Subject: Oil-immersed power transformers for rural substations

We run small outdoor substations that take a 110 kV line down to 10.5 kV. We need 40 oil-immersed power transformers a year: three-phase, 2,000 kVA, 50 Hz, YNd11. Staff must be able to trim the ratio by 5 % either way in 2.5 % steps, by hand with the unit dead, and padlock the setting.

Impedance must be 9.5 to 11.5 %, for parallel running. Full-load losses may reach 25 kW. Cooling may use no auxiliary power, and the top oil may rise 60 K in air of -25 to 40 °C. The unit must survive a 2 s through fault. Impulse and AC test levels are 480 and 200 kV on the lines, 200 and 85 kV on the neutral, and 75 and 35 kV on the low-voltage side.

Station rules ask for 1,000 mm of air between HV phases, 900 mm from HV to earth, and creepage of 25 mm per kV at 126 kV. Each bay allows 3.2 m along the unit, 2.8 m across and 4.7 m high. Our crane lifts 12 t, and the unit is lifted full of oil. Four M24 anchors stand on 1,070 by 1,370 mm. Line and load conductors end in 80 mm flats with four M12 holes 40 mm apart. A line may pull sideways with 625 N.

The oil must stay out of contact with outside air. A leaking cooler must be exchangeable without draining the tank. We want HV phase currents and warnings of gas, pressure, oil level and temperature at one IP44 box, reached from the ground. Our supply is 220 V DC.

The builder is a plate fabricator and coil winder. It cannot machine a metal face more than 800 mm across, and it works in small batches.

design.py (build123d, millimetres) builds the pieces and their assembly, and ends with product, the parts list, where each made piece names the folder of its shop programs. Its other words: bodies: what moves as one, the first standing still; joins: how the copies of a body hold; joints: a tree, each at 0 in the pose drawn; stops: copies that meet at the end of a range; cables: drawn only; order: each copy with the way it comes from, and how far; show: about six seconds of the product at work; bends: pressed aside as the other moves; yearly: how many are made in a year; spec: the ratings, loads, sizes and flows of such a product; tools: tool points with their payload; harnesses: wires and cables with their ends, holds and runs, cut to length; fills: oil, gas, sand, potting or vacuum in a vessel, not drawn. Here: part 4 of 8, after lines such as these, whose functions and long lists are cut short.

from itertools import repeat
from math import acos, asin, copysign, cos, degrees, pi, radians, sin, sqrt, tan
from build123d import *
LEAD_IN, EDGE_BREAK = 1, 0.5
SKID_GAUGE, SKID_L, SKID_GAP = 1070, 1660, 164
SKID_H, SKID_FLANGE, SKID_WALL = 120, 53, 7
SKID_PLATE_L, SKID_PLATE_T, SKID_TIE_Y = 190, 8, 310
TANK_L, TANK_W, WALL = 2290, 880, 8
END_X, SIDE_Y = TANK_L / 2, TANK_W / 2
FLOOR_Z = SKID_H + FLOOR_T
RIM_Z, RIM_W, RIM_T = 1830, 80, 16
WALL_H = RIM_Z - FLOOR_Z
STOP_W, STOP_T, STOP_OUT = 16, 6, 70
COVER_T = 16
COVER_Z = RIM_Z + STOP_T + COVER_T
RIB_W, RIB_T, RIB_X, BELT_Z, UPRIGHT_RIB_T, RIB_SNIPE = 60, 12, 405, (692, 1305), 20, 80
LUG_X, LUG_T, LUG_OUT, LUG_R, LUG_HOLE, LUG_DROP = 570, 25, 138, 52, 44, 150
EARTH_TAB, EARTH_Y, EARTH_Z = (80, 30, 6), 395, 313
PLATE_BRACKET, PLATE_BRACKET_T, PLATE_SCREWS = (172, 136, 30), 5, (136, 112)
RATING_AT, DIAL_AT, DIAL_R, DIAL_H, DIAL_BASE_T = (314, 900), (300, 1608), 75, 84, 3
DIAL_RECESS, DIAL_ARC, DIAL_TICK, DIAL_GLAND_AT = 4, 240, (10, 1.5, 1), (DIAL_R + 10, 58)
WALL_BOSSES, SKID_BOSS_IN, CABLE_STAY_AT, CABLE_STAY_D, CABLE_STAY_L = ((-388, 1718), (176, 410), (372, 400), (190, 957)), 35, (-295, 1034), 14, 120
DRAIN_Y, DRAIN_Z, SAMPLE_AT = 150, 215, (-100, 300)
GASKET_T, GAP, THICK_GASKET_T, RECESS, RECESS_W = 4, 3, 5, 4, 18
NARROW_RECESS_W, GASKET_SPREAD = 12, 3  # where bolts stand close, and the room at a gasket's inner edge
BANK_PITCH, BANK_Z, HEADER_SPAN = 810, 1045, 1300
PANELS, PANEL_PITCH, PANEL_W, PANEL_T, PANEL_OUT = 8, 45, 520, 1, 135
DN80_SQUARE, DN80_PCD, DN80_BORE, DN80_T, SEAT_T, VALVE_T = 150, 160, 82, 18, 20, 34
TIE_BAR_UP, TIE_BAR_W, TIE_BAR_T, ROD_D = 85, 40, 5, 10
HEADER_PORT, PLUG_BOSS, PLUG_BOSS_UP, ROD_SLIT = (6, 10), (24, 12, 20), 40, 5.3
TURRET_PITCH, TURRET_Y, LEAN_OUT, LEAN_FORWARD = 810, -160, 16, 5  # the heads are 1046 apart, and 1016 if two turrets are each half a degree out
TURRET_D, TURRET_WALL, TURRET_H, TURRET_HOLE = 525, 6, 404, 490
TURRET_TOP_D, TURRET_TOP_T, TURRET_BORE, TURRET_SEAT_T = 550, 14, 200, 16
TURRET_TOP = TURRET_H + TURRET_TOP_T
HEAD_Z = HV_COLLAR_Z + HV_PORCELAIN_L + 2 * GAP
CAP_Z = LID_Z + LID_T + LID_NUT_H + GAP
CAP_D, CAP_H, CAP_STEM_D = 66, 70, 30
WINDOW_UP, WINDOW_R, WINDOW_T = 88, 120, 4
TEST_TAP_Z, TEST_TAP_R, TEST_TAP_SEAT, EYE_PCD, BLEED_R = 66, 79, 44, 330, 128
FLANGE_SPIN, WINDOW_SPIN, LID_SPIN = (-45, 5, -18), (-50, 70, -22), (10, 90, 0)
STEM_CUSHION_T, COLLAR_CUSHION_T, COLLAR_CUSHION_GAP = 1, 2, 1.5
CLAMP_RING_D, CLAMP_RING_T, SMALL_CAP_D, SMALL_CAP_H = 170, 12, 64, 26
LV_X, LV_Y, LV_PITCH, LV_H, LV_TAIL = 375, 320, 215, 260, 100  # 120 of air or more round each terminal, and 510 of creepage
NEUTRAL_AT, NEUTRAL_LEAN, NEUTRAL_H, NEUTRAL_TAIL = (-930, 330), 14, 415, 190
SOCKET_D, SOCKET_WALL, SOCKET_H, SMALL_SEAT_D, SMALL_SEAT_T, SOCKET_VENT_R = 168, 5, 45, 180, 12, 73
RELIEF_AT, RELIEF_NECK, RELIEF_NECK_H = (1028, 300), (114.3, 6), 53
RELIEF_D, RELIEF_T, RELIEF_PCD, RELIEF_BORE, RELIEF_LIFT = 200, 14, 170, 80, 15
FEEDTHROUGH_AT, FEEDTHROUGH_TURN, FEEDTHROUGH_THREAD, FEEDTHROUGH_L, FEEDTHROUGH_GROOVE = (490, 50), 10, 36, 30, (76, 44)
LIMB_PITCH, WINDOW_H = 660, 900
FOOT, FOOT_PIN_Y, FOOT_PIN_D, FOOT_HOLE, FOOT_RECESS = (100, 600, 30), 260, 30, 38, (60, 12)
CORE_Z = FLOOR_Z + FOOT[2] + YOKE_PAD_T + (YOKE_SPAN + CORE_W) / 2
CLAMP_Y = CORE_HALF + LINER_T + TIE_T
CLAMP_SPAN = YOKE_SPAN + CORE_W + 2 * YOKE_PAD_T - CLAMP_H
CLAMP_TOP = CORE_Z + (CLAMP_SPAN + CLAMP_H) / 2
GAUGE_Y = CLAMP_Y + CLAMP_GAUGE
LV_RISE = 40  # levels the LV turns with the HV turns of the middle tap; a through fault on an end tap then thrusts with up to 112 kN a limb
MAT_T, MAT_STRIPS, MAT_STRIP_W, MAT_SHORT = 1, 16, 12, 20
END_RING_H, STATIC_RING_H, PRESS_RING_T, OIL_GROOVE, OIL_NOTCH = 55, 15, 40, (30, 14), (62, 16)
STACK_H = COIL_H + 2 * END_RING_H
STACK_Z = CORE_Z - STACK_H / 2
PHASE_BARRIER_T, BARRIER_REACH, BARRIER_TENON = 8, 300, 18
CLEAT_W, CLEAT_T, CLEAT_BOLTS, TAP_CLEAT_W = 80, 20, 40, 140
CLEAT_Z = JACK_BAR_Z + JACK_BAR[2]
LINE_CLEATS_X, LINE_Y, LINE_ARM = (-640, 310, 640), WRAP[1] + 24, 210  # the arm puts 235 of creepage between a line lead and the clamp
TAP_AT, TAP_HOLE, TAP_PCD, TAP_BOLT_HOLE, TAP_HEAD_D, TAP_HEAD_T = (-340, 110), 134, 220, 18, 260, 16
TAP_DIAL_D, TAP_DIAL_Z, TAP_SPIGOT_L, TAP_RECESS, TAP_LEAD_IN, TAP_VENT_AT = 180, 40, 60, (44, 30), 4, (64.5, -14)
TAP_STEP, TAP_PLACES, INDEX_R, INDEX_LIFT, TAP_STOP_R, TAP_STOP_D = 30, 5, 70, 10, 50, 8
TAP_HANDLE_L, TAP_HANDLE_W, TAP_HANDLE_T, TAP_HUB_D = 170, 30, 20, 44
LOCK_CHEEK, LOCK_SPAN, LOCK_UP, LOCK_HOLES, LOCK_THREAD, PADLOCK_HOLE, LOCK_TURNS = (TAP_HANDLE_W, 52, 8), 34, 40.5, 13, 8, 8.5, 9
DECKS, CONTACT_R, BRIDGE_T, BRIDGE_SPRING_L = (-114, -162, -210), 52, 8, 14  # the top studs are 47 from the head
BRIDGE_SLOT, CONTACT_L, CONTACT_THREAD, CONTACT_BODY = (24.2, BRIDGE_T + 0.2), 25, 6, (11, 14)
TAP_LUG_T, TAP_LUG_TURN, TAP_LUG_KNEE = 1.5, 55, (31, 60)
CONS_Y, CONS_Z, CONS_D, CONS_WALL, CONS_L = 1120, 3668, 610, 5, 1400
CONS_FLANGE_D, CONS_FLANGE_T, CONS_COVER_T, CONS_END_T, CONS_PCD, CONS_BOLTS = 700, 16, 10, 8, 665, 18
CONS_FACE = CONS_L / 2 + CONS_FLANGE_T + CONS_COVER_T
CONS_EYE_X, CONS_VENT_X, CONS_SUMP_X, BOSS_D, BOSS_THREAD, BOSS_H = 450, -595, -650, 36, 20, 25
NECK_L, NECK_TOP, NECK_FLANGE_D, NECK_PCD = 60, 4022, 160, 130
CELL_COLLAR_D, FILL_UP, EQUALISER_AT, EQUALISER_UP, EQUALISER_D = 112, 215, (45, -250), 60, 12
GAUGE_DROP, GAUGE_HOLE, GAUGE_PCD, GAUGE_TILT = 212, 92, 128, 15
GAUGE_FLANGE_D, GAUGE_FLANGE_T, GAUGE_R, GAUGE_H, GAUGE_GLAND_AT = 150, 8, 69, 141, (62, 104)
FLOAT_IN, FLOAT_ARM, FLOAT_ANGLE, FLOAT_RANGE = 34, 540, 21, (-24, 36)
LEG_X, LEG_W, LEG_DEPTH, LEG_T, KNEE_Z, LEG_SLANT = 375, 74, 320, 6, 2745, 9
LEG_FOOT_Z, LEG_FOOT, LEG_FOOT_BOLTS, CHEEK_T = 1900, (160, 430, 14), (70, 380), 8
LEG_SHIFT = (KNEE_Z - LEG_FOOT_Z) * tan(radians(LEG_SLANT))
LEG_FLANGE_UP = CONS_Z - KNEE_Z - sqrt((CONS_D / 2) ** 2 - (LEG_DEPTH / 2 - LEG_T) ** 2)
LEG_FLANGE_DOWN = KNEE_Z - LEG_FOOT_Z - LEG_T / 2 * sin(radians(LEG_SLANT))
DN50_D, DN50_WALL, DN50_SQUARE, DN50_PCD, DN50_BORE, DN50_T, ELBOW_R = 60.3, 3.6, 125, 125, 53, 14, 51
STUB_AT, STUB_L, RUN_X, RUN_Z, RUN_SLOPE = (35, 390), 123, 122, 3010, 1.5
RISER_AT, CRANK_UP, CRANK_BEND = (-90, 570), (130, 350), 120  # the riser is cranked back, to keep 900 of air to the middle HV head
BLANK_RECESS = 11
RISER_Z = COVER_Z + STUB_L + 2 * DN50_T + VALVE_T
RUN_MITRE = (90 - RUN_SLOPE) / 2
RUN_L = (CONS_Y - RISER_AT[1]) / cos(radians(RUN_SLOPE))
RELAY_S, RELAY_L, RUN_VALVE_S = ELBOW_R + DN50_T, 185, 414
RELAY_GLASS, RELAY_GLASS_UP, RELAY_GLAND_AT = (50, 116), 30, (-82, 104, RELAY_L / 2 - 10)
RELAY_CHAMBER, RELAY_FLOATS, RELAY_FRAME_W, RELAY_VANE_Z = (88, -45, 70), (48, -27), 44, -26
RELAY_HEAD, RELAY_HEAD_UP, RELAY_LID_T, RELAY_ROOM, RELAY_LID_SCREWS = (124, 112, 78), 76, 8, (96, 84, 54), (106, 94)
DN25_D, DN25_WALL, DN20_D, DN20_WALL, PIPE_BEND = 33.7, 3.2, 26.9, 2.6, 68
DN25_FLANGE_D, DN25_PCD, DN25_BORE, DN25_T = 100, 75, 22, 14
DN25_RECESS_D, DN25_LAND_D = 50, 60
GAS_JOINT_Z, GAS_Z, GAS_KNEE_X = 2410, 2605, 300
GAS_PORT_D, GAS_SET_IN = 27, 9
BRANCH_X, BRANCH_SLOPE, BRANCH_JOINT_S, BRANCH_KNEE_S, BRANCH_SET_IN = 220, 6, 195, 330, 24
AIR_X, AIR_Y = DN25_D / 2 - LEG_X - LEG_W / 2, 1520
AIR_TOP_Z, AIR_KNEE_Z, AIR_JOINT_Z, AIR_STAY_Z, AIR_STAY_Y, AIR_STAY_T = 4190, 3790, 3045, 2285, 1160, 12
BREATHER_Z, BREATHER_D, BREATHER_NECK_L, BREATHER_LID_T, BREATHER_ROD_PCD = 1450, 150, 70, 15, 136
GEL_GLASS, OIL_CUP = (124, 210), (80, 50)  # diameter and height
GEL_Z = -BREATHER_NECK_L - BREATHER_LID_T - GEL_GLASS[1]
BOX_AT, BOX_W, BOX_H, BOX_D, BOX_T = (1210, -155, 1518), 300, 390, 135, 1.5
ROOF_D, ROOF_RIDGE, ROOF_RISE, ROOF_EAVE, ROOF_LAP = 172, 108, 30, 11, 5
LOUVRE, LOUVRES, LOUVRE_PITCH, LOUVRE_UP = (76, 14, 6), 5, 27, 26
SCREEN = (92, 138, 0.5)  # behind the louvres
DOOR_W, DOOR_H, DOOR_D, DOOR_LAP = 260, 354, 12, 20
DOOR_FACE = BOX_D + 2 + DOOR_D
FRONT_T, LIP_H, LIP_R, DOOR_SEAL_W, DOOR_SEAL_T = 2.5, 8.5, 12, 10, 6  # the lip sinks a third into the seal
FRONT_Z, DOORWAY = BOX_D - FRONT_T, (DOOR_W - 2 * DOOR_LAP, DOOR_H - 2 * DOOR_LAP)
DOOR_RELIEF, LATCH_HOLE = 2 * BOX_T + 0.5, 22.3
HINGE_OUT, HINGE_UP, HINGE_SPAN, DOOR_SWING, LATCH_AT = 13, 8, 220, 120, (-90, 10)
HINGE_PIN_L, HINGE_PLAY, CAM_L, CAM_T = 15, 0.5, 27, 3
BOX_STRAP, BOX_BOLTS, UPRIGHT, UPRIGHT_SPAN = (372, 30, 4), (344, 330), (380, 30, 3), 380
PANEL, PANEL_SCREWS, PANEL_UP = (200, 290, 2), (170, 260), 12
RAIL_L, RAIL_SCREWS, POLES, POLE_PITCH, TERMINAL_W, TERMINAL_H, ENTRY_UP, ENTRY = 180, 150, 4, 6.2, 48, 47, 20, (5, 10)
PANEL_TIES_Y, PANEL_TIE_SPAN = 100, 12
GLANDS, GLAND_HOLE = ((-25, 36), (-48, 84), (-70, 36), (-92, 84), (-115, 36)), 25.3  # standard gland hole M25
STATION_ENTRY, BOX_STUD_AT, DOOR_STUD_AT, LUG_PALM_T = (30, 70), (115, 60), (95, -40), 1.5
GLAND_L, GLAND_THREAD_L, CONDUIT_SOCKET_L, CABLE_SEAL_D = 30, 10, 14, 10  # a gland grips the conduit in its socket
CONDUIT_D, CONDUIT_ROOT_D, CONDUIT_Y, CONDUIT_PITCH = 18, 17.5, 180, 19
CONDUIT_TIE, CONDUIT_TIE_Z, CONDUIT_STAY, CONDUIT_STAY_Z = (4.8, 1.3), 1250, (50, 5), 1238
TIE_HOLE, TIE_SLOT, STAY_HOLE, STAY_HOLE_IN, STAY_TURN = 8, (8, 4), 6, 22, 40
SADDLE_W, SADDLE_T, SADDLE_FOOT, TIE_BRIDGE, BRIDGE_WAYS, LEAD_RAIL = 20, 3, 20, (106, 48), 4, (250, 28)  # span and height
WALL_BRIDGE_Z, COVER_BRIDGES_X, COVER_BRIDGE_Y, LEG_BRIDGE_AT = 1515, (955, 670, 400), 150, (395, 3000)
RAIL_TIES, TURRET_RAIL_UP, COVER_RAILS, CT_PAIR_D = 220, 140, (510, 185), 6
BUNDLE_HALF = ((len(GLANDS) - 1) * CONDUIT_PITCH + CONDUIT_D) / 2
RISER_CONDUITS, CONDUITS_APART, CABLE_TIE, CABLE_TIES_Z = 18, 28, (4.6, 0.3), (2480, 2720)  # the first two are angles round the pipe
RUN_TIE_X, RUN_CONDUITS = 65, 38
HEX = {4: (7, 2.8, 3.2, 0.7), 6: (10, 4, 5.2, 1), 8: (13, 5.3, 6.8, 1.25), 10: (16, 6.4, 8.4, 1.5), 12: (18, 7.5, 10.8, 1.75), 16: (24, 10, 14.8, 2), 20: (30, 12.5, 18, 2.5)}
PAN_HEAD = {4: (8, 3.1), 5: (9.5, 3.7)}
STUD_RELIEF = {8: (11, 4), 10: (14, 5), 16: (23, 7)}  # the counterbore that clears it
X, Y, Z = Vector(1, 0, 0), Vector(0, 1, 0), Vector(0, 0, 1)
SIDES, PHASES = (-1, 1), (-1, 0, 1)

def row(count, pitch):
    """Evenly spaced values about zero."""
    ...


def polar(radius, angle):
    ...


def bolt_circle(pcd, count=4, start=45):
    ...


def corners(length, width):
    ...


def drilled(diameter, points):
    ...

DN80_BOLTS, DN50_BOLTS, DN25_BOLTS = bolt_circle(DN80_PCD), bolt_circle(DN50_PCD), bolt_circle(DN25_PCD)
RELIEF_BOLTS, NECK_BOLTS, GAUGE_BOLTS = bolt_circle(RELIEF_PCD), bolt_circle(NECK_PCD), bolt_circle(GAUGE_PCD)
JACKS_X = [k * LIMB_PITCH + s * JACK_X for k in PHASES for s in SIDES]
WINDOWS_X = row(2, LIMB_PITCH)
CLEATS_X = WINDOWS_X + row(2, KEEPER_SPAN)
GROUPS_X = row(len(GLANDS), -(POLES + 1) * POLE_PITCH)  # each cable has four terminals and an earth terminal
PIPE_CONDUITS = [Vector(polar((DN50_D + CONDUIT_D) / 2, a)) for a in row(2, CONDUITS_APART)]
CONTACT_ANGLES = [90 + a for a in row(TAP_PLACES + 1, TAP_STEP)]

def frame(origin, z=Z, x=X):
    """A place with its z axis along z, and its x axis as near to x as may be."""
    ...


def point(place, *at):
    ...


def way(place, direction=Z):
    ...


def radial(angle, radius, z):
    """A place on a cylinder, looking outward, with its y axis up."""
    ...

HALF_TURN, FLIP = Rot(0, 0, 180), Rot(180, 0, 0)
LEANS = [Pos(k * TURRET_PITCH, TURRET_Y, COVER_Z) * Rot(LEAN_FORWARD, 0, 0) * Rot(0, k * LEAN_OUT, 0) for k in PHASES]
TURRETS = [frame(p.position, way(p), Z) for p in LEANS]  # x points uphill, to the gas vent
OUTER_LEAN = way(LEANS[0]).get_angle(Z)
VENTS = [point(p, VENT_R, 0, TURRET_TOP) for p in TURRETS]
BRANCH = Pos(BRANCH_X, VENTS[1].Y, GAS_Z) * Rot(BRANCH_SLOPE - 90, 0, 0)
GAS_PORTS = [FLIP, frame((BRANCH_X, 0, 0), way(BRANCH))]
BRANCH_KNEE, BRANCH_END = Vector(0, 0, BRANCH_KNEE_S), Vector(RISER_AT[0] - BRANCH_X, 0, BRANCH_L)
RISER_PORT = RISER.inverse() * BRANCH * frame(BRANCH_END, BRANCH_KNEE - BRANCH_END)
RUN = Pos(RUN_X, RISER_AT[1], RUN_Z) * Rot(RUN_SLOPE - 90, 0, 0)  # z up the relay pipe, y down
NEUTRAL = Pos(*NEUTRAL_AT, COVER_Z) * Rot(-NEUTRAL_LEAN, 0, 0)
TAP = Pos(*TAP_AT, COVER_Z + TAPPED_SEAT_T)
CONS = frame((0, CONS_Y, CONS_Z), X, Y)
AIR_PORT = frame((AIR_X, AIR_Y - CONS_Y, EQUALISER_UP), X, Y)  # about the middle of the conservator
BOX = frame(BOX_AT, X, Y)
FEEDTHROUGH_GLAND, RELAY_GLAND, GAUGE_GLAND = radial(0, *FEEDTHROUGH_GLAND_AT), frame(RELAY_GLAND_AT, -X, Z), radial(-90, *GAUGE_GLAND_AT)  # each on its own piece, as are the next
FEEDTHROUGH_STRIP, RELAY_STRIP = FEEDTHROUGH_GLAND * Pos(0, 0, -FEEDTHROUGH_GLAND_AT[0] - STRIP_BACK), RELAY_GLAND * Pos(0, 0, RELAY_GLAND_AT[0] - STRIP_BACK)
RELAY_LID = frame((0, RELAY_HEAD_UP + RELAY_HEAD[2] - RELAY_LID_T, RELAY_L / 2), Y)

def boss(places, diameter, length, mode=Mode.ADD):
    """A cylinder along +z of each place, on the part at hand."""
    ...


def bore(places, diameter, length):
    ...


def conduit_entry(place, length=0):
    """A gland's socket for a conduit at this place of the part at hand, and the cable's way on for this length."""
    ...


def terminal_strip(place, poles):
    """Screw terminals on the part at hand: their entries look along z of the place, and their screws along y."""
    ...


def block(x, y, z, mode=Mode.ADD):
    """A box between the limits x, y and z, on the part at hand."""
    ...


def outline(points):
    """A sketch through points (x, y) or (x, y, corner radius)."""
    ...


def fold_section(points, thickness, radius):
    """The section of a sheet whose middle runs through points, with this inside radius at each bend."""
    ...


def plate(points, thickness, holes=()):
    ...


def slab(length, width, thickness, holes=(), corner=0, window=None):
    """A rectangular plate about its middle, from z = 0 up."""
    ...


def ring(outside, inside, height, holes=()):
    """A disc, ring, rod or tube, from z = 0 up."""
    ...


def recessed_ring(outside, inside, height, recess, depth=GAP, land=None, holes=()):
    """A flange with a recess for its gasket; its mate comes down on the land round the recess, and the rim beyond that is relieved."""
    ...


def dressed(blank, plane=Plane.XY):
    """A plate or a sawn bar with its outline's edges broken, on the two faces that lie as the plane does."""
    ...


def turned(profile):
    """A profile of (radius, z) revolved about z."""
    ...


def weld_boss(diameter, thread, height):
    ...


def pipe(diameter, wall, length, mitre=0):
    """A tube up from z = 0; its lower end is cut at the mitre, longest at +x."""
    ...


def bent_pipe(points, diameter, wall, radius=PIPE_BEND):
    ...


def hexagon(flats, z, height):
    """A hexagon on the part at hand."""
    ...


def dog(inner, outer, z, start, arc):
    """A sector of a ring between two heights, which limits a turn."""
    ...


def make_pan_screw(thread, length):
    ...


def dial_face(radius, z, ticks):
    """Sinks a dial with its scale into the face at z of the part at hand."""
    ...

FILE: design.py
def gauge_head():
    """Neck, case and gland, with a tick for each tenth of the level."""
    with BuildPart() as part:
        add(turned([(0, -20), (46, -20), (52, GAUGE_H - 29), (GAUGE_R, GAUGE_H - 23), (GAUGE_R, GAUGE_H), (0, GAUGE_H)]))
        boss([GAUGE_GLAND * FLIP], 24, 22)
        conduit_entry(GAUGE_GLAND)
        dial_face(GAUGE_R, GAUGE_H, 11)
    return part.part


def make_level_gauge():
    with BuildPart() as part:
        add(gauge_head(), rotation=(GAUGE_TILT, 0, 0))
        split(bisect_by=Plane.XY)
        add(ring(GAUGE_FLANGE_D, 0, GAUGE_FLANGE_T, drilled(9, GAUGE_BOLTS)))
        bore(GAUGE_BOLTS, *STUD_RELIEF[8])
        add(ring(GAUGE_HOLE + 2 * NARROW_RECESS_W, GAUGE_HOLE - 2 * GASKET_SPREAD, GAP), mode=Mode.SUBTRACT)
        block((-12, 12), (-10, 22), (-FLOAT_IN - 20, 0))  # fork for the float's arm, with two stop pins
        block((-5.1, 5.1), (-10, 22), (-FLOAT_IN - 20, -FLOAT_IN + 12), Mode.SUBTRACT)
        boss([Pos(0, 0, -FLOAT_IN) * Rot(FLOAT_ANGLE + end, 0, 0) * frame((-6, 5 * s, -16), X, Y) for s, end in zip(SIDES, FLOAT_RANGE)], 4, 12)
        bore([frame((-12, 0, -FLOAT_IN), X, Y)], 6.1, 24)
    return part.part


def make_level_float():
    """The pivot along x, the arm along z."""
    with BuildPart() as part:
        add(turned([(0, 0), (3, 0), (3, FLOAT_ARM - 150), (25, FLOAT_ARM - 150, 15), (25, FLOAT_ARM, 20), (0, FLOAT_ARM)]))
        boss([frame((-5, 0, 0), X, Y)], 16, 10)
        boss([frame((-12, 0, 0), X, Y)], 6, 24)
    return part.part


def make_leg_web():
    """About the knee. Its long edges are broken; foot and saddle lie in welds."""
    w, drop, rise = LEG_DEPTH / 2 - LEG_T - 0.1, KNEE_Z - LEG_FOOT_Z, CONS_Z - KNEE_Z
    points = [(-w - LEG_SHIFT, -drop), (w - LEG_SHIFT, -drop), (w, 0), (w, rise), (-w, rise), (-w, 0)]
    with BuildPart() as part:
        add(plate(points, LEG_T, [(0, rise, CONS_D), (AIR_STAY_Y - CONS_Y, AIR_STAY_Z - KNEE_Z, 11)]))
        chamfer([edge for edge in part.edges().filter_by(GeomType.LINE) if edge.length > LEG_DEPTH], EDGE_BREAK)
    return part.part


def make_leg_flange():
    with BuildPart() as part:
        with BuildSketch(Plane.YZ):
            add(fold_section([(-LEG_FLANGE_DOWN * tan(radians(LEG_SLANT)), -LEG_FLANGE_DOWN), (0, 0), (0, LEG_FLANGE_UP)], LEG_T, 2 * LEG_T))
        extrude(amount=LEG_W / 2, both=True)
        sides = part.faces().filter_by(Plane.YZ).edges()
        chamfer(sides.filter_by_position(Axis.Z, LEG_T - LEG_FLANGE_DOWN, LEG_FLANGE_UP - LEG_T), EDGE_BREAK)
    return part.part


def make_leg_plate():
    return dressed(slab(*LEG_FOOT, drilled(18, corners(*LEG_FOOT_BOLTS)), corner=10))


# Oil pipe and gas relay


def make_oil_flange():
    return slab(DN50_SQUARE, DN50_SQUARE, DN50_T, [(0, 0, DN50_BORE), *drilled(14, DN50_BOLTS)], corner=12)


def make_blank_flange():
    with BuildPart() as part:
        add(slab(DN50_SQUARE, DN50_SQUARE, DN50_T, drilled(14, DN50_BOLTS), corner=12))
        bore([(0, 0, 0)], DN50_BORE, BLANK_RECESS)  # room for the valve's disc
    return part.part


def make_oil_gasket():
    return ring(DN50_BORE + 2 * RECESS_W, DN50_BORE + 10, THICK_GASKET_T)


def make_oil_stub():
    return pipe(DN50_D, DN50_WALL, STUB_L)


def riser_path():
    """About its foot."""
    x, y = (a - b for a, b in zip(RISER_AT, STUB_AT))
    return [(0, 0, 0), (0, 0, CRANK_UP[0]), (x, y, CRANK_UP[1]), (x, y, RUN_Z - ELBOW_R - RISER_Z)]


def make_riser():
    with BuildPart() as part:
        add(bent_pipe(riser_path(), DN50_D, DN50_WALL, CRANK_BEND))
        bore([RISER_PORT], DN20_D, DN50_D)
    return part.part


def make_elbow():
    """Starts up z and turns to +x."""
    with BuildPart() as part:
        with BuildSketch():
            Circle(DN50_D / 2)
            Circle(DN50_D / 2 - DN50_WALL, mode=Mode.SUBTRACT)
        revolve(axis=Axis((ELBOW_R, 0, 0), Y), revolution_arc=90)
    return part.part


def make_relay_pipe():
    return pipe(DN50_D, DN50_WALL, RUN_X - RISER_AT[0] - 2 * ELBOW_R)


def make_spool_pipe():
    return pipe(DN50_D, DN50_WALL, RUN_VALVE_S - RELAY_S - RELAY_L - 2 * DN50_T)


def make_outlet_pipe():
    return pipe(DN50_D, DN50_WALL, RUN_L - RUN_VALVE_S - VALVE_T - DN50_T, RUN_MITRE)


def make_down_pipe():
    """It stands 25 proud inside, so that sludge stays behind."""
    return pipe(DN50_D, DN50_WALL, CONS_Z - CONS_D / 2 + CONS_WALL + 25 - point(RUN, 0, 0, RUN_L).Z, RUN_MITRE)


def make_gas_relay():
    """The flow along z, y up; its head holds the terminals of both contacts, and one for the earth."""
    middle, (chamber, floor, roof) = RELAY_L / 2, RELAY_CHAMBER
    with BuildPart() as part:
        with Locations((0, 0, 0), (0, 0, RELAY_L - DN50_T)):
            add(slab(DN50_SQUARE, DN50_SQUARE, DN50_T, drilled(12, DN50_BOLTS), corner=12))
        boss([(0, 0, 0)], 76, RELAY_L)
        with Locations(frame((0, 0, middle), Y)):
            add(turned([(0, -58), (52, -58, 14), (52, 80), (0, 80)]))
        with Locations(frame((0, RELAY_HEAD_UP, middle), Y)):
            add(slab(136, 126, 14, corner=14))
            add(slab(*RELAY_HEAD[:2], RELAY_HEAD[2] - RELAY_LID_T, corner=14))
        boss([frame((-RELAY_GLASS[1] / 2, RELAY_GLASS_UP, middle), X, Y)], *RELAY_GLASS)
        with Locations(*[frame((x, RELAY_GLASS_UP + y, middle), X, Z) for x in row(2, RELAY_GLASS[1]) for y in row(5, 8)]):  # the sight glasses' scales
            Box(*DIAL_TICK, mode=Mode.SUBTRACT)
        boss([frame((-60, 128, middle + 25), -X, Y)], 16, 30)  # gas cock
        boss([RELAY_GLAND * FLIP], 24, 22)  # gland
        with Locations(RELAY_LID * FLIP):
            add(slab(*RELAY_ROOM, corner=10), mode=Mode.SUBTRACT)
        bore([RELAY_LID * Pos(x, y) * FLIP for x, y in corners(*RELAY_LID_SCREWS)], 5, 14)
        conduit_entry(RELAY_GLAND, RELAY_HEAD[0] / 2)
        terminal_strip(RELAY_STRIP, POLES + 1)
        bore([(0, 0, 0)], DN50_BORE, RELAY_L)
        bore([frame((0, floor, middle), Y)], chamber, roof - floor)
        bore([(0, 0, 0), (0, 0, RELAY_L - RECESS)], DN50_BORE + 2 * RECESS_W, RECESS)
    return part.part


def make_relay_lid():
    """With four sunk, captive screws"""
    screws = corners(*RELAY_LID_SCREWS)
    with BuildPart() as part:
        add(slab(*RELAY_HEAD[:2], RELAY_LID_T, corner=14))
        bore([(x, y, RELAY_LID_T / 2) for x, y in screws], PAN_HEAD[5][0] + 1, RELAY_LID_T)
        with Locations(*[(x, y, RELAY_LID_T / 2) for x, y in screws]):
            add(make_pan_screw(5, 12))
    return part.part


def make_relay_floats():
    """The frame under the relay's lid, with the alarm float, the trip float and the surge vane"""
    w = RELAY_FRAME_W / 2
    with BuildPart() as part:
        for x in row(2, RELAY_FRAME_W):
            block((x - 1, x + 1), (RELAY_FLOATS[1] - 6, RELAY_CHAMBER[2]), (RELAY_VANE_Z - 6, RELAY_VANE_Z + 6))
        for y in RELAY_FLOATS:
            boss([frame((-w, y, RELAY_VANE_Z), X, Y)], 5, RELAY_FRAME_W)
            with Locations((0, y, RELAY_VANE_Z)):
                add(turned([(0, 0), (2, 0), (2, 14), (15, 14, 8), (15, 58, 8), (0, 58)]))
        block((-w / 2, w / 2), (RELAY_FLOATS[1], 10), (RELAY_VANE_Z - 1, RELAY_VANE_Z))
    return part.part


# Gas and air pipes


def make_pipe_flange():
    """Two of them meet on their raised lands, with half the gasket in the recess of each."""
    return recessed_ring(DN25_FLANGE_D, DN25_BORE, DN25_T, DN25_RECESS_D, GAP / 2, DN25_LAND_D, drilled(11, DN25_BOLTS))


def make_pipe_gasket():
    return ring(DN25_RECESS_D, DN25_BORE + 10, GASKET_T)


def make_outer_vent_stub():
    return pipe(DN25_D, DN25_WALL, GAS_JOINT_Z - DN25_T - VENTS[0].Z, OUTER_LEAN)


def make_middle_vent_stub():
    return pipe(DN25_D, DN25_WALL, GAS_JOINT_Z - DN25_T - VENTS[1].Z, LEAN_FORWARD)


def gas_main_path():
    """About the middle of its straight behind the middle bushing."""
    x, y, foot = VENTS[2].X, VENTS[2].Y - VENTS[1].Y, GAS_JOINT_Z + DN25_T - GAS_Z
    return [(-x, y, foot), (-x, y, 0), (-GAS_KNEE_X, 0, 0), (GAS_KNEE_X, 0, 0), (x, y, 0), (x, y, foot)]


def make_gas_main():
    with BuildPart() as part:
        add(bent_pipe(gas_main_path(), DN25_D, DN25_WALL))
        bore(GAS_PORTS, GAS_PORT_D, DN25_D)
    return part.part


def make_gas_drop():
    return pipe(DN20_D, DN20_WALL, GAS_Z - GAS_SET_IN - GAS_JOINT_Z - DN25_T)


def make_gas_branch():
    return pipe(DN20_D, DN20_WALL, BRANCH_JOINT_S - DN25_T - GAS_SET_IN)


def gas_bend_path():
    return [(0, 0, BRANCH_JOINT_S + DN25_T), BRANCH_KNEE, BRANCH_END + (BRANCH_KNEE - BRANCH_END).normalized() * BRANCH_SET_IN]


def make_gas_bend():
    return bent_pipe(gas_bend_path(), DN20_D, DN20_WALL)


def air_pipe_path():
    """About the middle of the conservator."""
    back = AIR_Y - CONS_Y
    points = [(0, 0, NECK_TOP + 2 * DN25_T), (0, 0, AIR_TOP_Z), (AIR_X, 0, AIR_TOP_Z), (AIR_X, back, AIR_KNEE_Z), (AIR_X, back, AIR_JOINT_Z + DN25_T)]
    return [(x, y, z - CONS_Z) for x, y, z in points]


def make_upper_air_pipe():
    with BuildPart() as part:
        add(bent_pipe(air_pipe_path(), DN25_D, DN25_WALL))
        bore([AIR_PORT], PLUG_BOSS[0], DN25_D)
    return part.part


def make_equaliser_boss():
    """Through a tube and a cock it joins the air cell's inside to the conservator while the vacuum is drawn"""
    return weld_boss(*PLUG_BOSS)


def make_lower_air_pipe():
    return pipe(DN25_D, DN25_WALL, AIR_JOINT_Z - BREATHER_Z - 2 * DN25_T)


def make_air_pipe_stay():
    span = AIR_Y - AIR_STAY_Y
    return dressed(slab(span + 36, TIE_BAR_W, AIR_STAY_T, [(-span / 2, 0, 11)]), Plane.YZ)


def make_breather():
    """Flange, lid and floor on three tie rods, hanging down from z = 0; the floor's pipe dips into the oil cup"""
    r, flange, neck, floor, dip = BREATHER_D / 2, DN25_FLANGE_D / 2, DN25_D / 2, GEL_Z - BREATHER_LID_T, OIL_CUP[1] - 12
    lid = GEL_Z + GEL_GLASS[1]
    with BuildPart() as part:
        add(turned([(0, lid), (r, lid), (r, -BREATHER_NECK_L, 4), (neck, 8 - BREATHER_NECK_L), (neck, -DN25_T), (flange, -DN25_T), (flange, 0), (0, 0)]))
        boss([(x, y, floor - 8) for x, y in bolt_circle(BREATHER_ROD_PCD, 3)], 8, lid - floor + 8)
        boss([(0, 0, floor)], BREATHER_D, BREATHER_LID_T)
        boss([(0, 0, floor - dip)], DN25_D, dip)
        bore([(x, y, -DN25_T) for x, y in DN25_BOLTS], 10, DN25_T)
        bore([(0, 0, floor - dip)], DN25_BORE, dip - floor)
        bore([FLIP], DN25_RECESS_D, GAP / 2)
    return part.part


def make_gel_glass():
    return ring(GEL_GLASS[0], DN25_BORE, GEL_GLASS[1])


def make_oil_cup():
    """Air comes in under its rim and bubbles through the oil"""
    r, depth, wall = OIL_CUP[0] / 2, OIL_CUP[1], 3
    with BuildPart() as part:
        add(turned([(0, -depth), (r, -depth, 8), (r, 0), (r - wall, 0), (r - wall, wall - depth, 8 - wall), (0, wall - depth)]))
        bore([radial(a, r - 2 * wall, -10) for a in range(45, 360, 90)], 8, 3 * wall)
    return part.part


# Terminal box


def make_upright_foot():
    return slab(BOX_AT[0] - END_X - BOX_STRAP[2] - UPRIGHT[1], 50, 5)


def make_box_upright():
    length, leg, wall = UPRIGHT
    with BuildPart() as part:
        with BuildSketch(Plane.YZ):
            add(outline([(0, 0), (leg, 0), (leg, wall), (wall, wall), (wall, leg), (0, leg)]))
        extrude(amount=length / 2, both=True)
        bore([(x, (UPRIGHT_SPAN - BOX_BOLTS[0]) / 2) for x in row(2, BOX_BOLTS[1])], 9, wall)
    return dressed(part.part, Plane.YZ)


def make_box_strap():
    return dressed(slab(*BOX_STRAP, [(x, 0, 10) for x in row(2, BOX_BOLTS[0])], corner=6))


def louvre():
    """A hood on z = 0, open toward -y."""
    length, width, height = LOUVRE
    with BuildPart() as part:
        with BuildSketch(Plane.YZ):
            add(outline([(-width / 2, 0), (width / 2, 0), (-width / 2, height)]))
        extrude(amount=length / 2, both=True)
        with BuildSketch(Plane.XZ):
            Trapezoid(length, height, 45, align=(Align.CENTER, Align.MIN))
        extrude(amount=width, both=True, mode=Mode.INTERSECT)
    return part.part


def make_box_body():
    x, front = (BOX_W - BOX_T) / 2, FRONT_Z
    hood = louvre()
    with BuildPart() as part:
        with BuildSketch(Plane.XZ):
            add(fold_section([(-x, front), (-x, BOX_T / 2), (x, BOX_T / 2), (x, front)], BOX_T, BOX_T))
        extrude(amount=BOX_H / 2, both=True)
        for depth, mode in ((0, Mode.ADD), (BOX_T, Mode.SUBTRACT)):
            with Locations(*[frame((s * (BOX_W / 2 - depth), LOUVRE_UP + y, BOX_D / 2), X * s, Z * -s) for s in SIDES for y in row(LOUVRES, LOUVRE_PITCH)]):
                add(hood, mode=mode)
    return part.part


def make_louvre_screen():
    return slab(*SCREEN)


def make_box_front():
    """It reaches up to the slope of the roof."""
    x, y = BOX_W / 2, BOX_H / 2
    top = y + ROOF_EAVE + ROOF_RISE * (ROOF_D - BOX_D) / (ROOF_D - ROOF_RIDGE) - 1
    with BuildPart() as part:
        with BuildSketch():
            add(outline([(-x, -y), (x, -y), (x, top), (-x, top)]))
            RectangleRounded(*round_doorway(0), mode=Mode.SUBTRACT)
        extrude(amount=FRONT_T)
        chamfer(part.faces().sort_by(Axis.Z)[-1].outer_wire().edges(), EDGE_BREAK)
    return part.part


def round_doorway(by):
    """Width, height and corner radius of a line so far outside the doorway."""
    return DOORWAY[0] + 2 * by, DOORWAY[1] + 2 * by, LIP_R + by


def doorway_frame(width, height):
    *outside, corner = round_doorway((BOX_T + width) / 2)
    return slab(*outside, height, corner=corner, window=round_doorway((BOX_T - width) / 2))


def make_rain_lip():
    """It leads water round the doorway, and its edge presses on the door's seal."""
    return doorway_frame(BOX_T, LIP_H)


def make_box_floor():
    with BuildPart() as part:
        add(slab(BOX_W, BOX_D, BOX_T, [(x, z - BOX_D / 2, GLAND_HOLE) for x, z in (*GLANDS, STATION_ENTRY)]))
        chamfer(part.faces().sort_by(Axis.Z)[-1].outer_wire().edges(), EDGE_BREAK)
    return part.part


def roof_path():
    """The middle of the sheet, from back to front, about the top edge of the box's back."""
    back = -BOX_T / 2
    return [(back, -ROOF_LAP), (back, ROOF_EAVE), (ROOF_RIDGE, ROOF_EAVE + ROOF_RISE), (ROOF_D, ROOF_EAVE), (ROOF_D, -ROOF_LAP)]


def make_box_roof():
    """Its cut edges are broken on the outside."""
    with BuildPart() as part:
        extrude(fold_section(roof_path(), BOX_T, BOX_T), BOX_W)
        cut, gable = part.edges().filter_by(Plane.XY) + part.edges().filter_by(Axis.Z).group_by(Axis.Y)[0], outline(roof_path()).face()
        chamfer([edge for edge in cut if not gable.is_inside((edge.center().X, edge.center().Y))], EDGE_BREAK)
    return part.part


def make_roof_gable():
    return plate(roof_path(), BOX_T)


def make_box_door():
    """A tray with its face on z = 0."""
    with BuildPart() as part:
        for plane, across, along in ((Plane.XZ, DOOR_W, DOOR_H), (Plane.YZ, DOOR_H, DOOR_W)):
            u = (across - BOX_T) / 2
            with BuildSketch(plane):
                add(fold_section([(-u, -DOOR_D), (-u, -BOX_T / 2), (u, -BOX_T / 2), (u, -DOOR_D)], BOX_T, BOX_T))
            extrude(amount=along / 2 - DOOR_RELIEF, both=True)
        bore([(*LATCH_AT, -BOX_T)], LATCH_HOLE, BOX_T)
    return part.part


def make_door_seal():
    return doorway_frame(DOOR_SEAL_W, DOOR_SEAL_T)


def make_fixed_knuckle():
    with BuildPart() as part:
        boss([(0, 0, -25)], 10, 23)
        block((-3, 3), (0, HINGE_UP), (-25, -3))
        boss([(0, 0, -2)], 5, HINGE_PIN_L)
        add(dog(2.7, 5, (-2, 1.8), 0, 180 - DOOR_SWING / 2))
    return part.part


def make_door_knuckle():
    with BuildPart() as part:
        boss([(0, 0, 2)], 10, 23)
        block((-HINGE_OUT, 0), (-3, 3), (3, 25))
        bore([(0, 0, 2)], 5.1, HINGE_PIN_L)
        add(dog(2.7, 5, (-2, 2), 180 - DOOR_SWING / 2, 180 - DOOR_SWING / 2))
    return part.part


def make_upper_fixed_knuckle():
    """Of the other hand and upside down: its pin points at the lower one, so that the door can't be lifted off"""
    with BuildPart() as part:
        mirror(make_fixed_knuckle(), Plane.XY)
    return part.part


def make_upper_door_knuckle():
    with BuildPart() as part:
        mirror(make_door_knuckle(), Plane.XY)
    return part.part


def make_latch_housing():
    with BuildPart() as part:
        add(turned([(5.05, -11), (11, -11), (11, 0), (16, 0), (14, 14), (5.05, 14)]))
        add(dog(6, 11, (14, 16.8), 0, 135))
    return part.part


def make_latch_handle():
    cam, hub, top, grip = FRONT_Z - DOOR_FACE, 17, 42, 10
    with BuildPart() as part:
        with BuildSketch(Plane.XY.offset(top - grip)):
            add(outline([(-13, 14, 11), (-5, -90, 4), (5, -90, 4), (13, 14, 11)]))
        extrude(amount=grip)
        fillet(part.edges().group_by(Axis.Z)[-1], 3)
        add(turned([(0, cam - CAM_T), (5, cam - CAM_T), (5, hub), (11, hub), (9, top - grip), (0, top - grip)]))
        add(dog(6, 11, (hub - 3, hub), 135, 135))
        block(row(2, 2), row(2, 9), (top - 5, top), Mode.SUBTRACT)  # keyhole
        bore([(0, 0, cam - CAM_T)], 5, 12)
        for s in SIDES:  # flats that drive the cam
            block((-5, 5), sorted((s * 4, s * 6)), (cam - CAM_T, cam), Mode.SUBTRACT)
    return part.part


def make_latch_cam():
    with BuildPart() as part:
        with BuildSketch():
            add(outline([(-CAM_L, -9), (9, -9, 4), (9, 9, 4), (-CAM_L, 9)]))
            Rectangle(10.1, 8.1, mode=Mode.SUBTRACT)
        extrude(amount=CAM_T)
        with BuildSketch(Plane.YZ.offset(-CAM_L)):  # ramps that draw the door onto its seal
            for s in SIDES:
                add(outline([(s * 9, 0), (s * 9, CAM_T), (s * 19, -2), (s * 19, -2 - CAM_T)]))
        extrude(amount=12)
    return part.part


def make_panel_standoff():
    return ring(10, 5, PANEL_UP)


def make_mounting_plate():
    """Each cable, and the rail's bond, is tied through two slots below its terminals; those above are for the station's cores."""
    with BuildPart() as part:
        add(slab(*PANEL, drilled(6, corners(*PANEL_SCREWS)) + [(x, 0, 4) for x in row(2, RAIL_SCREWS)], corner=4))
        with BuildSketch(), Locations(*[(x, 0) for x in (*GROUPS_X, GROUPS_X[0] + PANEL_TIE_SPAN)]), GridLocations(PANEL_TIE_SPAN, 2 * PANEL_TIES_Y, 2, 2):
            SlotOverall(*TIE_SLOT, rotation=90)
        extrude(amount=PANEL[2], mode=Mode.SUBTRACT)
    return part.part


def make_terminal_rail():
    """Standard DIN rail, hat 35 x 7.5."""
    half = [(13.5, 0), (13.5, 6.5), (17.5, 6.5), (17.5, 7.5), (12.5, 7.5), (12.5, 1)]
    with BuildPart() as part:
        with BuildSketch(Plane.YZ):
            add(outline(half + [(-y, z) for y, z in half[::-1]]))
        extrude(amount=RAIL_L / 2, both=True)
        with BuildSketch(), GridLocations(25, 0, 7, 1):
            SlotOverall(15, 5.3)
        extrude(amount=1, mode=Mode.SUBTRACT)
    return part.part


def rail_block(height, poles):
    """A block with a standard DIN foot."""
    half = [(17.6, 7.5), (17.6, 6.2), (16, 6.2), (16, 5.2), (17.6, 3), (TERMINAL_W / 2, 3), (TERMINAL_W / 2, height - 14), (14, height)]
    with BuildPart() as part:
        with BuildSketch(Plane.YZ):
            add(outline(half + [(-y, z) for y, z in half[::-1]]))
        extrude(amount=poles * POLE_PITCH / 2, both=True)
        bore([(x, y, height - 6) for x in row(poles, POLE_PITCH) for y in row(2, 18)], 4, 6)
    return part.part


def rail_terminals(poles):
    """The transformer's cores enter from below, and the station's from above."""
    with BuildPart() as part:
        add(rail_block(TERMINAL_H, poles))
        bore([frame((x, s * TERMINAL_W / 2, ENTRY_UP), Y * -s) for x in row(poles, POLE_PITCH) for s in SIDES], *ENTRY)
    return part.part


def make_terminal_block():
    return rail_terminals(POLES)


def make_ct_terminal_block():
    """The bar along it shorts the secondaries until the station's relays are connected."""
    with BuildPart() as part:
        add(rail_terminals(POLES))
        block(row(2, POLES * POLE_PITCH - 1), row(2, 6), (TERMINAL_H, TERMINAL_H + 8))
    return part.part


def make_earth_terminal():
    return rail_terminals(1)


def make_end_clamp():
    return rail_block(35, 1)


def make_cable_gland():
    with BuildPart() as part:
        add(turned([(0, -GLAND_THREAD_L), (12.5, -GLAND_THREAD_L), (12.5, 0), (14, 0), (14, GLAND_L, 5), (0, GLAND_L)]))
        hexagon(30, 0, 7)
        bore([(0, 0, 0)], CONDUIT_D, GLAND_L)
        bore([(0, 0, -GLAND_THREAD_L)], CABLE_SEAL_D, GLAND_THREAD_L)
    return part.part

def make_blanking_plug():
    """It shuts the hole for the station's cable"""
    with BuildPart() as part:
        boss([(0, 0, -10)], 25, 10)
        hexagon(30, 0, 5)
    return part.part


def make_cable_tie():
    """Round the oil pipe and the two conduits that follow it."""
    (width, thickness), lean = CABLE_TIE, CONDUITS_APART / 2 + degrees(acos((DN50_D - CONDUIT_D) / (DN50_D + CONDUIT_D)))
    (near, far), (side, other) = PIPE_CONDUITS, (Vector(polar(1, s * lean)) for s in SIDES)
    with BuildPart() as part:
        with BuildSketch():
            for grow, mode in ((thickness, Mode.ADD), (0, Mode.SUBTRACT)):
                large, small = DN50_D / 2 + grow, CONDUIT_D / 2 + grow
                with BuildLine():
                    flank = Line(side * large, near + side * small)
                    TangentArc(flank @ 1, near + X * small, tangent=flank % 1)
                    across = Line(near + X * small, far + X * small)
                    TangentArc(across @ 1, far + other * small, tangent=across % 1)
                    back = Line(far + other * small, other * large)
                    TangentArc(back @ 1, flank @ 0, tangent=back % 1)
                make_face(mode=mode)
        extrude(amount=width / 2, both=True)
    return part.part


def make_conduit_tie():
    """Drawn tight round the five conduits where they rise from their drip loop, and through the hole of their stay."""
    (width, thickness), r = CONDUIT_TIE, CONDUIT_ROOT_D / 2
    near, far = -BUNDLE_HALF - CONDUIT_STAY[1], BUNDLE_HALF - CONDUIT_D / 2
    with BuildPart() as part:
        with BuildSketch() as loop:
            with Locations((0, far)):
                Circle(r)
                Rectangle(2 * r, far - near, align=(Align.CENTER, Align.MAX))
        with BuildSketch():
            offset(loop.sketch, thickness)
            with Locations((r, far)):
                Rectangle(3 * width, 1.5 * width)
        extrude(amount=width / 2, both=True)
        extrude(loop.sketch, width / 2, both=True, mode=Mode.SUBTRACT)
    return part.part


# Where the copies stand


def at(places, *offsets):
    """Each offset, a Location or (x, y, z), from each place."""
    return [p * (o if isinstance(o, Location) else Pos(*o)) for p in places for o in offsets]


def on(places, points, z=0):
    return at(places, *[(x, y, z) for x, y in points])


def under(places, points, z=0):
    return at(on(places, points, z), FLIP)


def up(places, *heights):
    return at(places, *[(0, 0, z) for z in heights])


def front(x, y, z):
    """Upright, looking to the front."""
    return frame((x, y, z), -Y)


def edgewise(x, thickness, z):
    """Standing out from the front wall."""
    return frame((x + thickness / 2, -SIDE_Y, z), -X, -Y)


def right_end(y, z):
    return frame((END_X, y, z), X, Y)


def left_end(y, z):
    return frame((-END_X, y, z), -X, -Y)


def both_sides(places):
    return places + [HALF_TURN * p for p in places]


SKIDS = [Pos(x, 0, 0) for x in row(2, SKID_GAUGE)]
SKID_ENDS = [(0, y) for y in row(2, SKID_L - SKID_PLATE_L)]
WALL_Z = FLOOR_Z + WALL_H / 2
LUGS = both_sides([edgewise(s * LUG_X, LUG_T, RIM_Z) for s in SIDES])
BANKS = both_sides([front(k * BANK_PITCH, -SIDE_Y, BANK_Z) for k in PHASES])
SEATS = on(BANKS, [(0, y) for y in row(2, HEADER_SPAN)])
HEADERS = at(BANKS, HALF_TURN * Pos(0, HEADER_SPAN / 2), (0, HEADER_SPAN / 2, 0))
PANEL_PLANES = up(BANKS, *[PANEL_OUT + k * PANEL_PITCH for k in range(PANELS)])
RADIATOR_VALVES = up(SEATS, SEAT_T)

HV = [p * Pos(0, 0, TURRET_TOP + TURRET_SEAT_T) for p in LEANS]
HV_FLANGES = [p * Rot(0, 0, a) for p, a in zip(HV, FLANGE_SPIN)]
HV_HEADS, HV_LIDS = ([p * Rot(0, 0, a) for p, a in zip(HV, spin)] for spin in (WINDOW_SPIN, LID_SPIN))
WINDOWS = at(HV_HEADS, radial(0, WINDOW_R, HEAD_Z + WINDOW_UP))
HV_TERMINALS = at(up(HV, CAP_Z + CAP_H), Rot(0, 0, 90))
TEST_TAPS = at(HV_FLANGES, radial(0, TEST_TAP_R, TEST_TAP_Z))
LV_SEATS = [Pos(LV_X + k * LV_PITCH, LV_Y, COVER_Z + SMALL_SEAT_T) for k in range(3)]
SMALL_SEATS = LV_SEATS + up([NEUTRAL * Rot(0, 0, 90)], SOCKET_H + SMALL_SEAT_T)
SMALL_CAPS = up(LV_SEATS, LV_H + 2 * GAP) + up(SMALL_SEATS[3:], NEUTRAL_H + 2 * GAP)
STEM_COLLARS = up(up(LV_SEATS, -LV_TAIL) + up(SMALL_SEATS[3:], -NEUTRAL_TAIL), GAP - STEM_CUSHION_T)
LV_TERMINALS = at(up(SMALL_CAPS[:3], SMALL_CAP_H + HEX[20][2]), Rot(0, 0, -90))
RELIEF = [Pos(*RELIEF_AT, COVER_Z + RELIEF_NECK_H + RELIEF_T)]
FEEDTHROUGH = [Pos(*FEEDTHROUGH_AT, COVER_Z) * Rot(0, 0, FEEDTHROUGH_TURN)]
TURRET_RAILS = at(TURRETS, frame((sqrt((TURRET_D / 2 - TURRET_WALL) ** 2 - (SADDLE_W / 2) ** 2), 0, TURRET_RAIL_UP), -X, -Z))
UNDER_TURRETS = [frame(p.position - Z * COVER_T, -Z, way(p, X)) for p in TURRETS]
CEILING_RAILS = [UNDER_TURRETS[0] * Pos(COVER_RAILS[0], 0), Pos(COVER_RAILS[1], TAP_AT[1], COVER_Z - COVER_T) * FLIP]

LIMBS = [Pos(k * LIMB_PITCH, 0, STACK_Z) for k in PHASES]
CLAMPS = both_sides([front(0, -CLAMP_Y, CORE_Z - CLAMP_SPAN / 2)]) + both_sides([front(0, -CLAMP_Y, CORE_Z + CLAMP_SPAN / 2) * HALF_TURN])
CLEATS = [Pos(x, 0, CLEAT_Z) for x in CLEATS_X]
MATS = up(LIMBS, END_RING_H + LV_RISE + MAT_SHORT)
LINE_ROOTS = [Pos(x, 0, CLAMP_TOP) * HALF_TURN for x in LINE_CLEATS_X] + [Pos(LINE_CLEATS_X[0], 0, CLAMP_TOP)]
LINE_CLEATS = at(LINE_ROOTS[:2], Pos(0, 0, CLEAT_T) * Rot(0, 180, 0)) + LINE_ROOTS[2:]
EYELETS = [point(p, -LINE_ARM, LINE_Y, CLEAT_T / 2) for p in LINE_CLEATS]
BARRIERS = [frame((x - PHASE_BARRIER_T / 2, 0, CORE_Z), X, Y) for x in WINDOWS_X]
JACKS = [Pos(x, s * GAUGE_Y, 0) for x in JACKS_X for s in SIDES]
COIL_PADS = [Pos(k * LIMB_PITCH, s * GAUGE_Y, 0) for k in PHASES for s in SIDES]
RING_TOP = STACK_Z + STACK_H + PRESS_RING_T
CONTACTS = [TAP * radial(a, CONTACT_R, z) for z in DECKS for a in CONTACT_ANGLES]
TAP_LUGS = at(CONTACTS, Pos(0, 0, CONTACT_BODY[1]) * Rot(0, 0, TAP_LUG_TURN))
PLUNGER = [TAP * Pos(0, INDEX_R, TAP_DIAL_Z + TAP_HANDLE_T)]
LOCK_CHEEKS = at(PLUNGER, *[frame((0, y - LOCK_CHEEK[2] / 2, 0), Y, -X) for y in row(2, LOCK_SPAN + LOCK_CHEEK[2])])

LEGS = [Pos(s * LEG_X, CONS_Y - LEG_SHIFT, LEG_FOOT_Z) for s in SIDES]
NECK = [Pos(0, CONS_Y, NECK_TOP)]
CONS_BOSSES = [CONS * radial(a, CONS_D / 2 - CONS_WALL - 1, z) for a, z in ((90, CONS_VENT_X), (-90, CONS_SUMP_X), EQUALISER_AT)]
GAUGE = [CONS * Pos(0, -GAUGE_DROP, CONS_FACE)]
GAUGE_HEAD = at(GAUGE, Rot(GAUGE_TILT, 0, 0))
STUB = frame((*STUB_AT, COVER_Z), Z, -Y)
OIL_VALVES = up([STUB], STUB_L + DN50_T) + [RUN * Pos(0, 0, RUN_VALVE_S + VALVE_T) * Rot(0, 180, 0)]
SERVICE_VALVES = [left_end(DRAIN_Y, DRAIN_Z), frame((-CONS_L / 2 - CONS_END_T, CONS_Y, CONS_Z + FILL_UP), -X, -Y)]
SHUT = Pos(0, 0, VALVE_T / 2) * Rot(0, -90, 0) * Pos(0, 0, -VALVE_T / 2)
RELAY_FACES = [RUN * Pos(0, 0, RELAY_S) * FLIP, RUN * Pos(0, 0, RELAY_S + RELAY_L)]
COCKS = up([left_end(*SAMPLE_AT), *CONS_BOSSES[1:]], BOSS_H)
PIPE_JOINTS = [Pos(v.X, v.Y, GAS_JOINT_Z) for v in VENTS] + up([BRANCH], BRANCH_JOINT_S) + [Pos(AIR_X, AIR_Y, z) for z in (AIR_JOINT_Z, BREATHER_Z)]

DIAL = up([right_end(*DIAL_AT)], PLATE_BRACKET[2])
UPRIGHTS = [BOX * frame((s * UPRIGHT_SPAN / 2, 0, -BOX_STRAP[2]), -Z, Y * -s) for s in SIDES]
HINGES = [BOX * frame((DOOR_W / 2 + HINGE_OUT, y, BOX_D + HINGE_UP), Y) for y in row(2, HINGE_SPAN)]
LATCH = on([BOX], [LATCH_AT], DOOR_FACE)
RAIL = up([BOX], BOX_T + PANEL_UP + PANEL[2])
BOX_GLANDS = [BOX * frame((x, -BOX_H / 2 - BOX_T, z), -Y) for x, z in (*GLANDS, STATION_ENTRY)]
EARTH_STUDS = [BOX * frame((BOX_STUD_AT[0], -BOX_H / 2, BOX_STUD_AT[1]), Y, Z), BOX * Pos(*DOOR_STUD_AT, DOOR_FACE - BOX_T) * Rot(0, 180, 0)]
TIE_BRIDGES = [right_end(CONDUIT_Y - CONDUIT_PITCH / 2, WALL_BRIDGE_Z), *[frame((x, COVER_BRIDGE_Y, COVER_Z), Z, Y) for x in COVER_BRIDGES_X],
               frame((LEG_BRIDGE_AT[0], CONS_Y - LEG_DEPTH / 2, LEG_BRIDGE_AT[1]), -Y, -Z)]
PIPE_TIES = [*[Pos(*RISER_AT, z) * Rot(0, 0, RISER_CONDUITS) for z in CABLE_TIES_Z], frame((RUN_TIE_X, RISER_AT[1], RUN_Z), X, -Y) * Rot(0, 0, -RUN_CONDUITS)]

PLACES = {
    # Tank
    "Skid channel": at(SKIDS, *[frame((s * SKID_GAP / 2, 0, SKID_H / 2), X * s, Y) for s in SIDES]),
    "Skid top plate": on(SKIDS, SKID_ENDS, SKID_H - SKID_PLATE_T),
    "Skid foot plate": at(SKIDS, *both_sides([Pos(*SKID_ENDS[0])])),
    "Skid tie": both_sides([front(0, SKID_PLATE_T - SKID_TIE_Y, SKID_H / 2)]),
    "Tank floor": [Pos(0, 0, SKID_H)],
    "Side wall": both_sides([front(0, WALL - SIDE_Y, WALL_Z)]),
    "Box end wall": up([right_end(0, WALL_Z)], -WALL),
    "Drain end wall": up([right_end(0, WALL_Z)], -TANK_L),
    "Long rim bar": both_sides([Pos(0, -SIDE_Y - RIM_W / 2, RIM_Z - RIM_T) * HALF_TURN]),
    "Short rim bar": both_sides([Pos(END_X + RIM_W / 2, 0, RIM_Z - RIM_T)]),
    "Long gasket stop": both_sides([Pos(0, -SIDE_Y - STOP_OUT, RIM_Z)]),
    "Short gasket stop": both_sides([Pos(END_X + STOP_OUT, 0, RIM_Z)]),
    "Upright rib": both_sides([edgewise(s * RIB_X, UPRIGHT_RIB_T, FLOOR_Z) for s in SIDES]),
    "Floor gusset": both_sides([frame((s * RIB_X - UPRIGHT_RIB_T / 2, WALL - SIDE_Y, FLOOR_Z), X, Y) for s in SIDES]),
    "Middle belt rib": both_sides([Pos(0, -SIDE_Y - RIB_W / 2, z - RIB_T) for z in BELT_Z]),
    "Outer belt rib": both_sides([Pos(x, -SIDE_Y - RIB_W / 2, z - RIB_T) for x in row(2, END_X + RIB_X + UPRIGHT_RIB_T / 2) for z in BELT_Z]),
    "End belt rib": both_sides([Pos(END_X, 0, BELT_Z[0] - RIB_T)]) + [HALF_TURN * Pos(END_X, 0, BELT_Z[1] - RIB_T)],
    "Slotted belt rib": [Pos(END_X, 0, BELT_Z[1] - RIB_T)],
    "Lug rib": LUGS,
    "Lifting lug": LUGS,
    "Radiator seat": SEATS,
    "Earth tab": both_sides([front(END_X + EARTH_TAB[0] / 2, EARTH_Y, EARTH_Z)]),
    "Instrument bracket": [right_end(*RATING_AT), right_end(*DIAL_AT)],
    "Cable stay": [right_end(*CABLE_STAY_AT) * Rot(0, 0, STAY_TURN)],
    "Conduit stay": [front(END_X + (RIB_W + CONDUIT_ROOT_D) / 4, CONDUIT_Y - BUNDLE_HALF, CONDUIT_STAY_Z)],
    "Tie bridge": TIE_BRIDGES,
    "Earthing boss": [right_end(*p) for p in WALL_BOSSES] + [Pos((SKID_GAUGE - SKID_GAP - SKID_FLANGE) / 2, SKID_BOSS_IN - SKID_L / 2, SKID_H)],
    "Locating pin": both_sides([Pos(SKID_GAUGE / 2, FOOT_PIN_Y, FLOOR_Z)]),
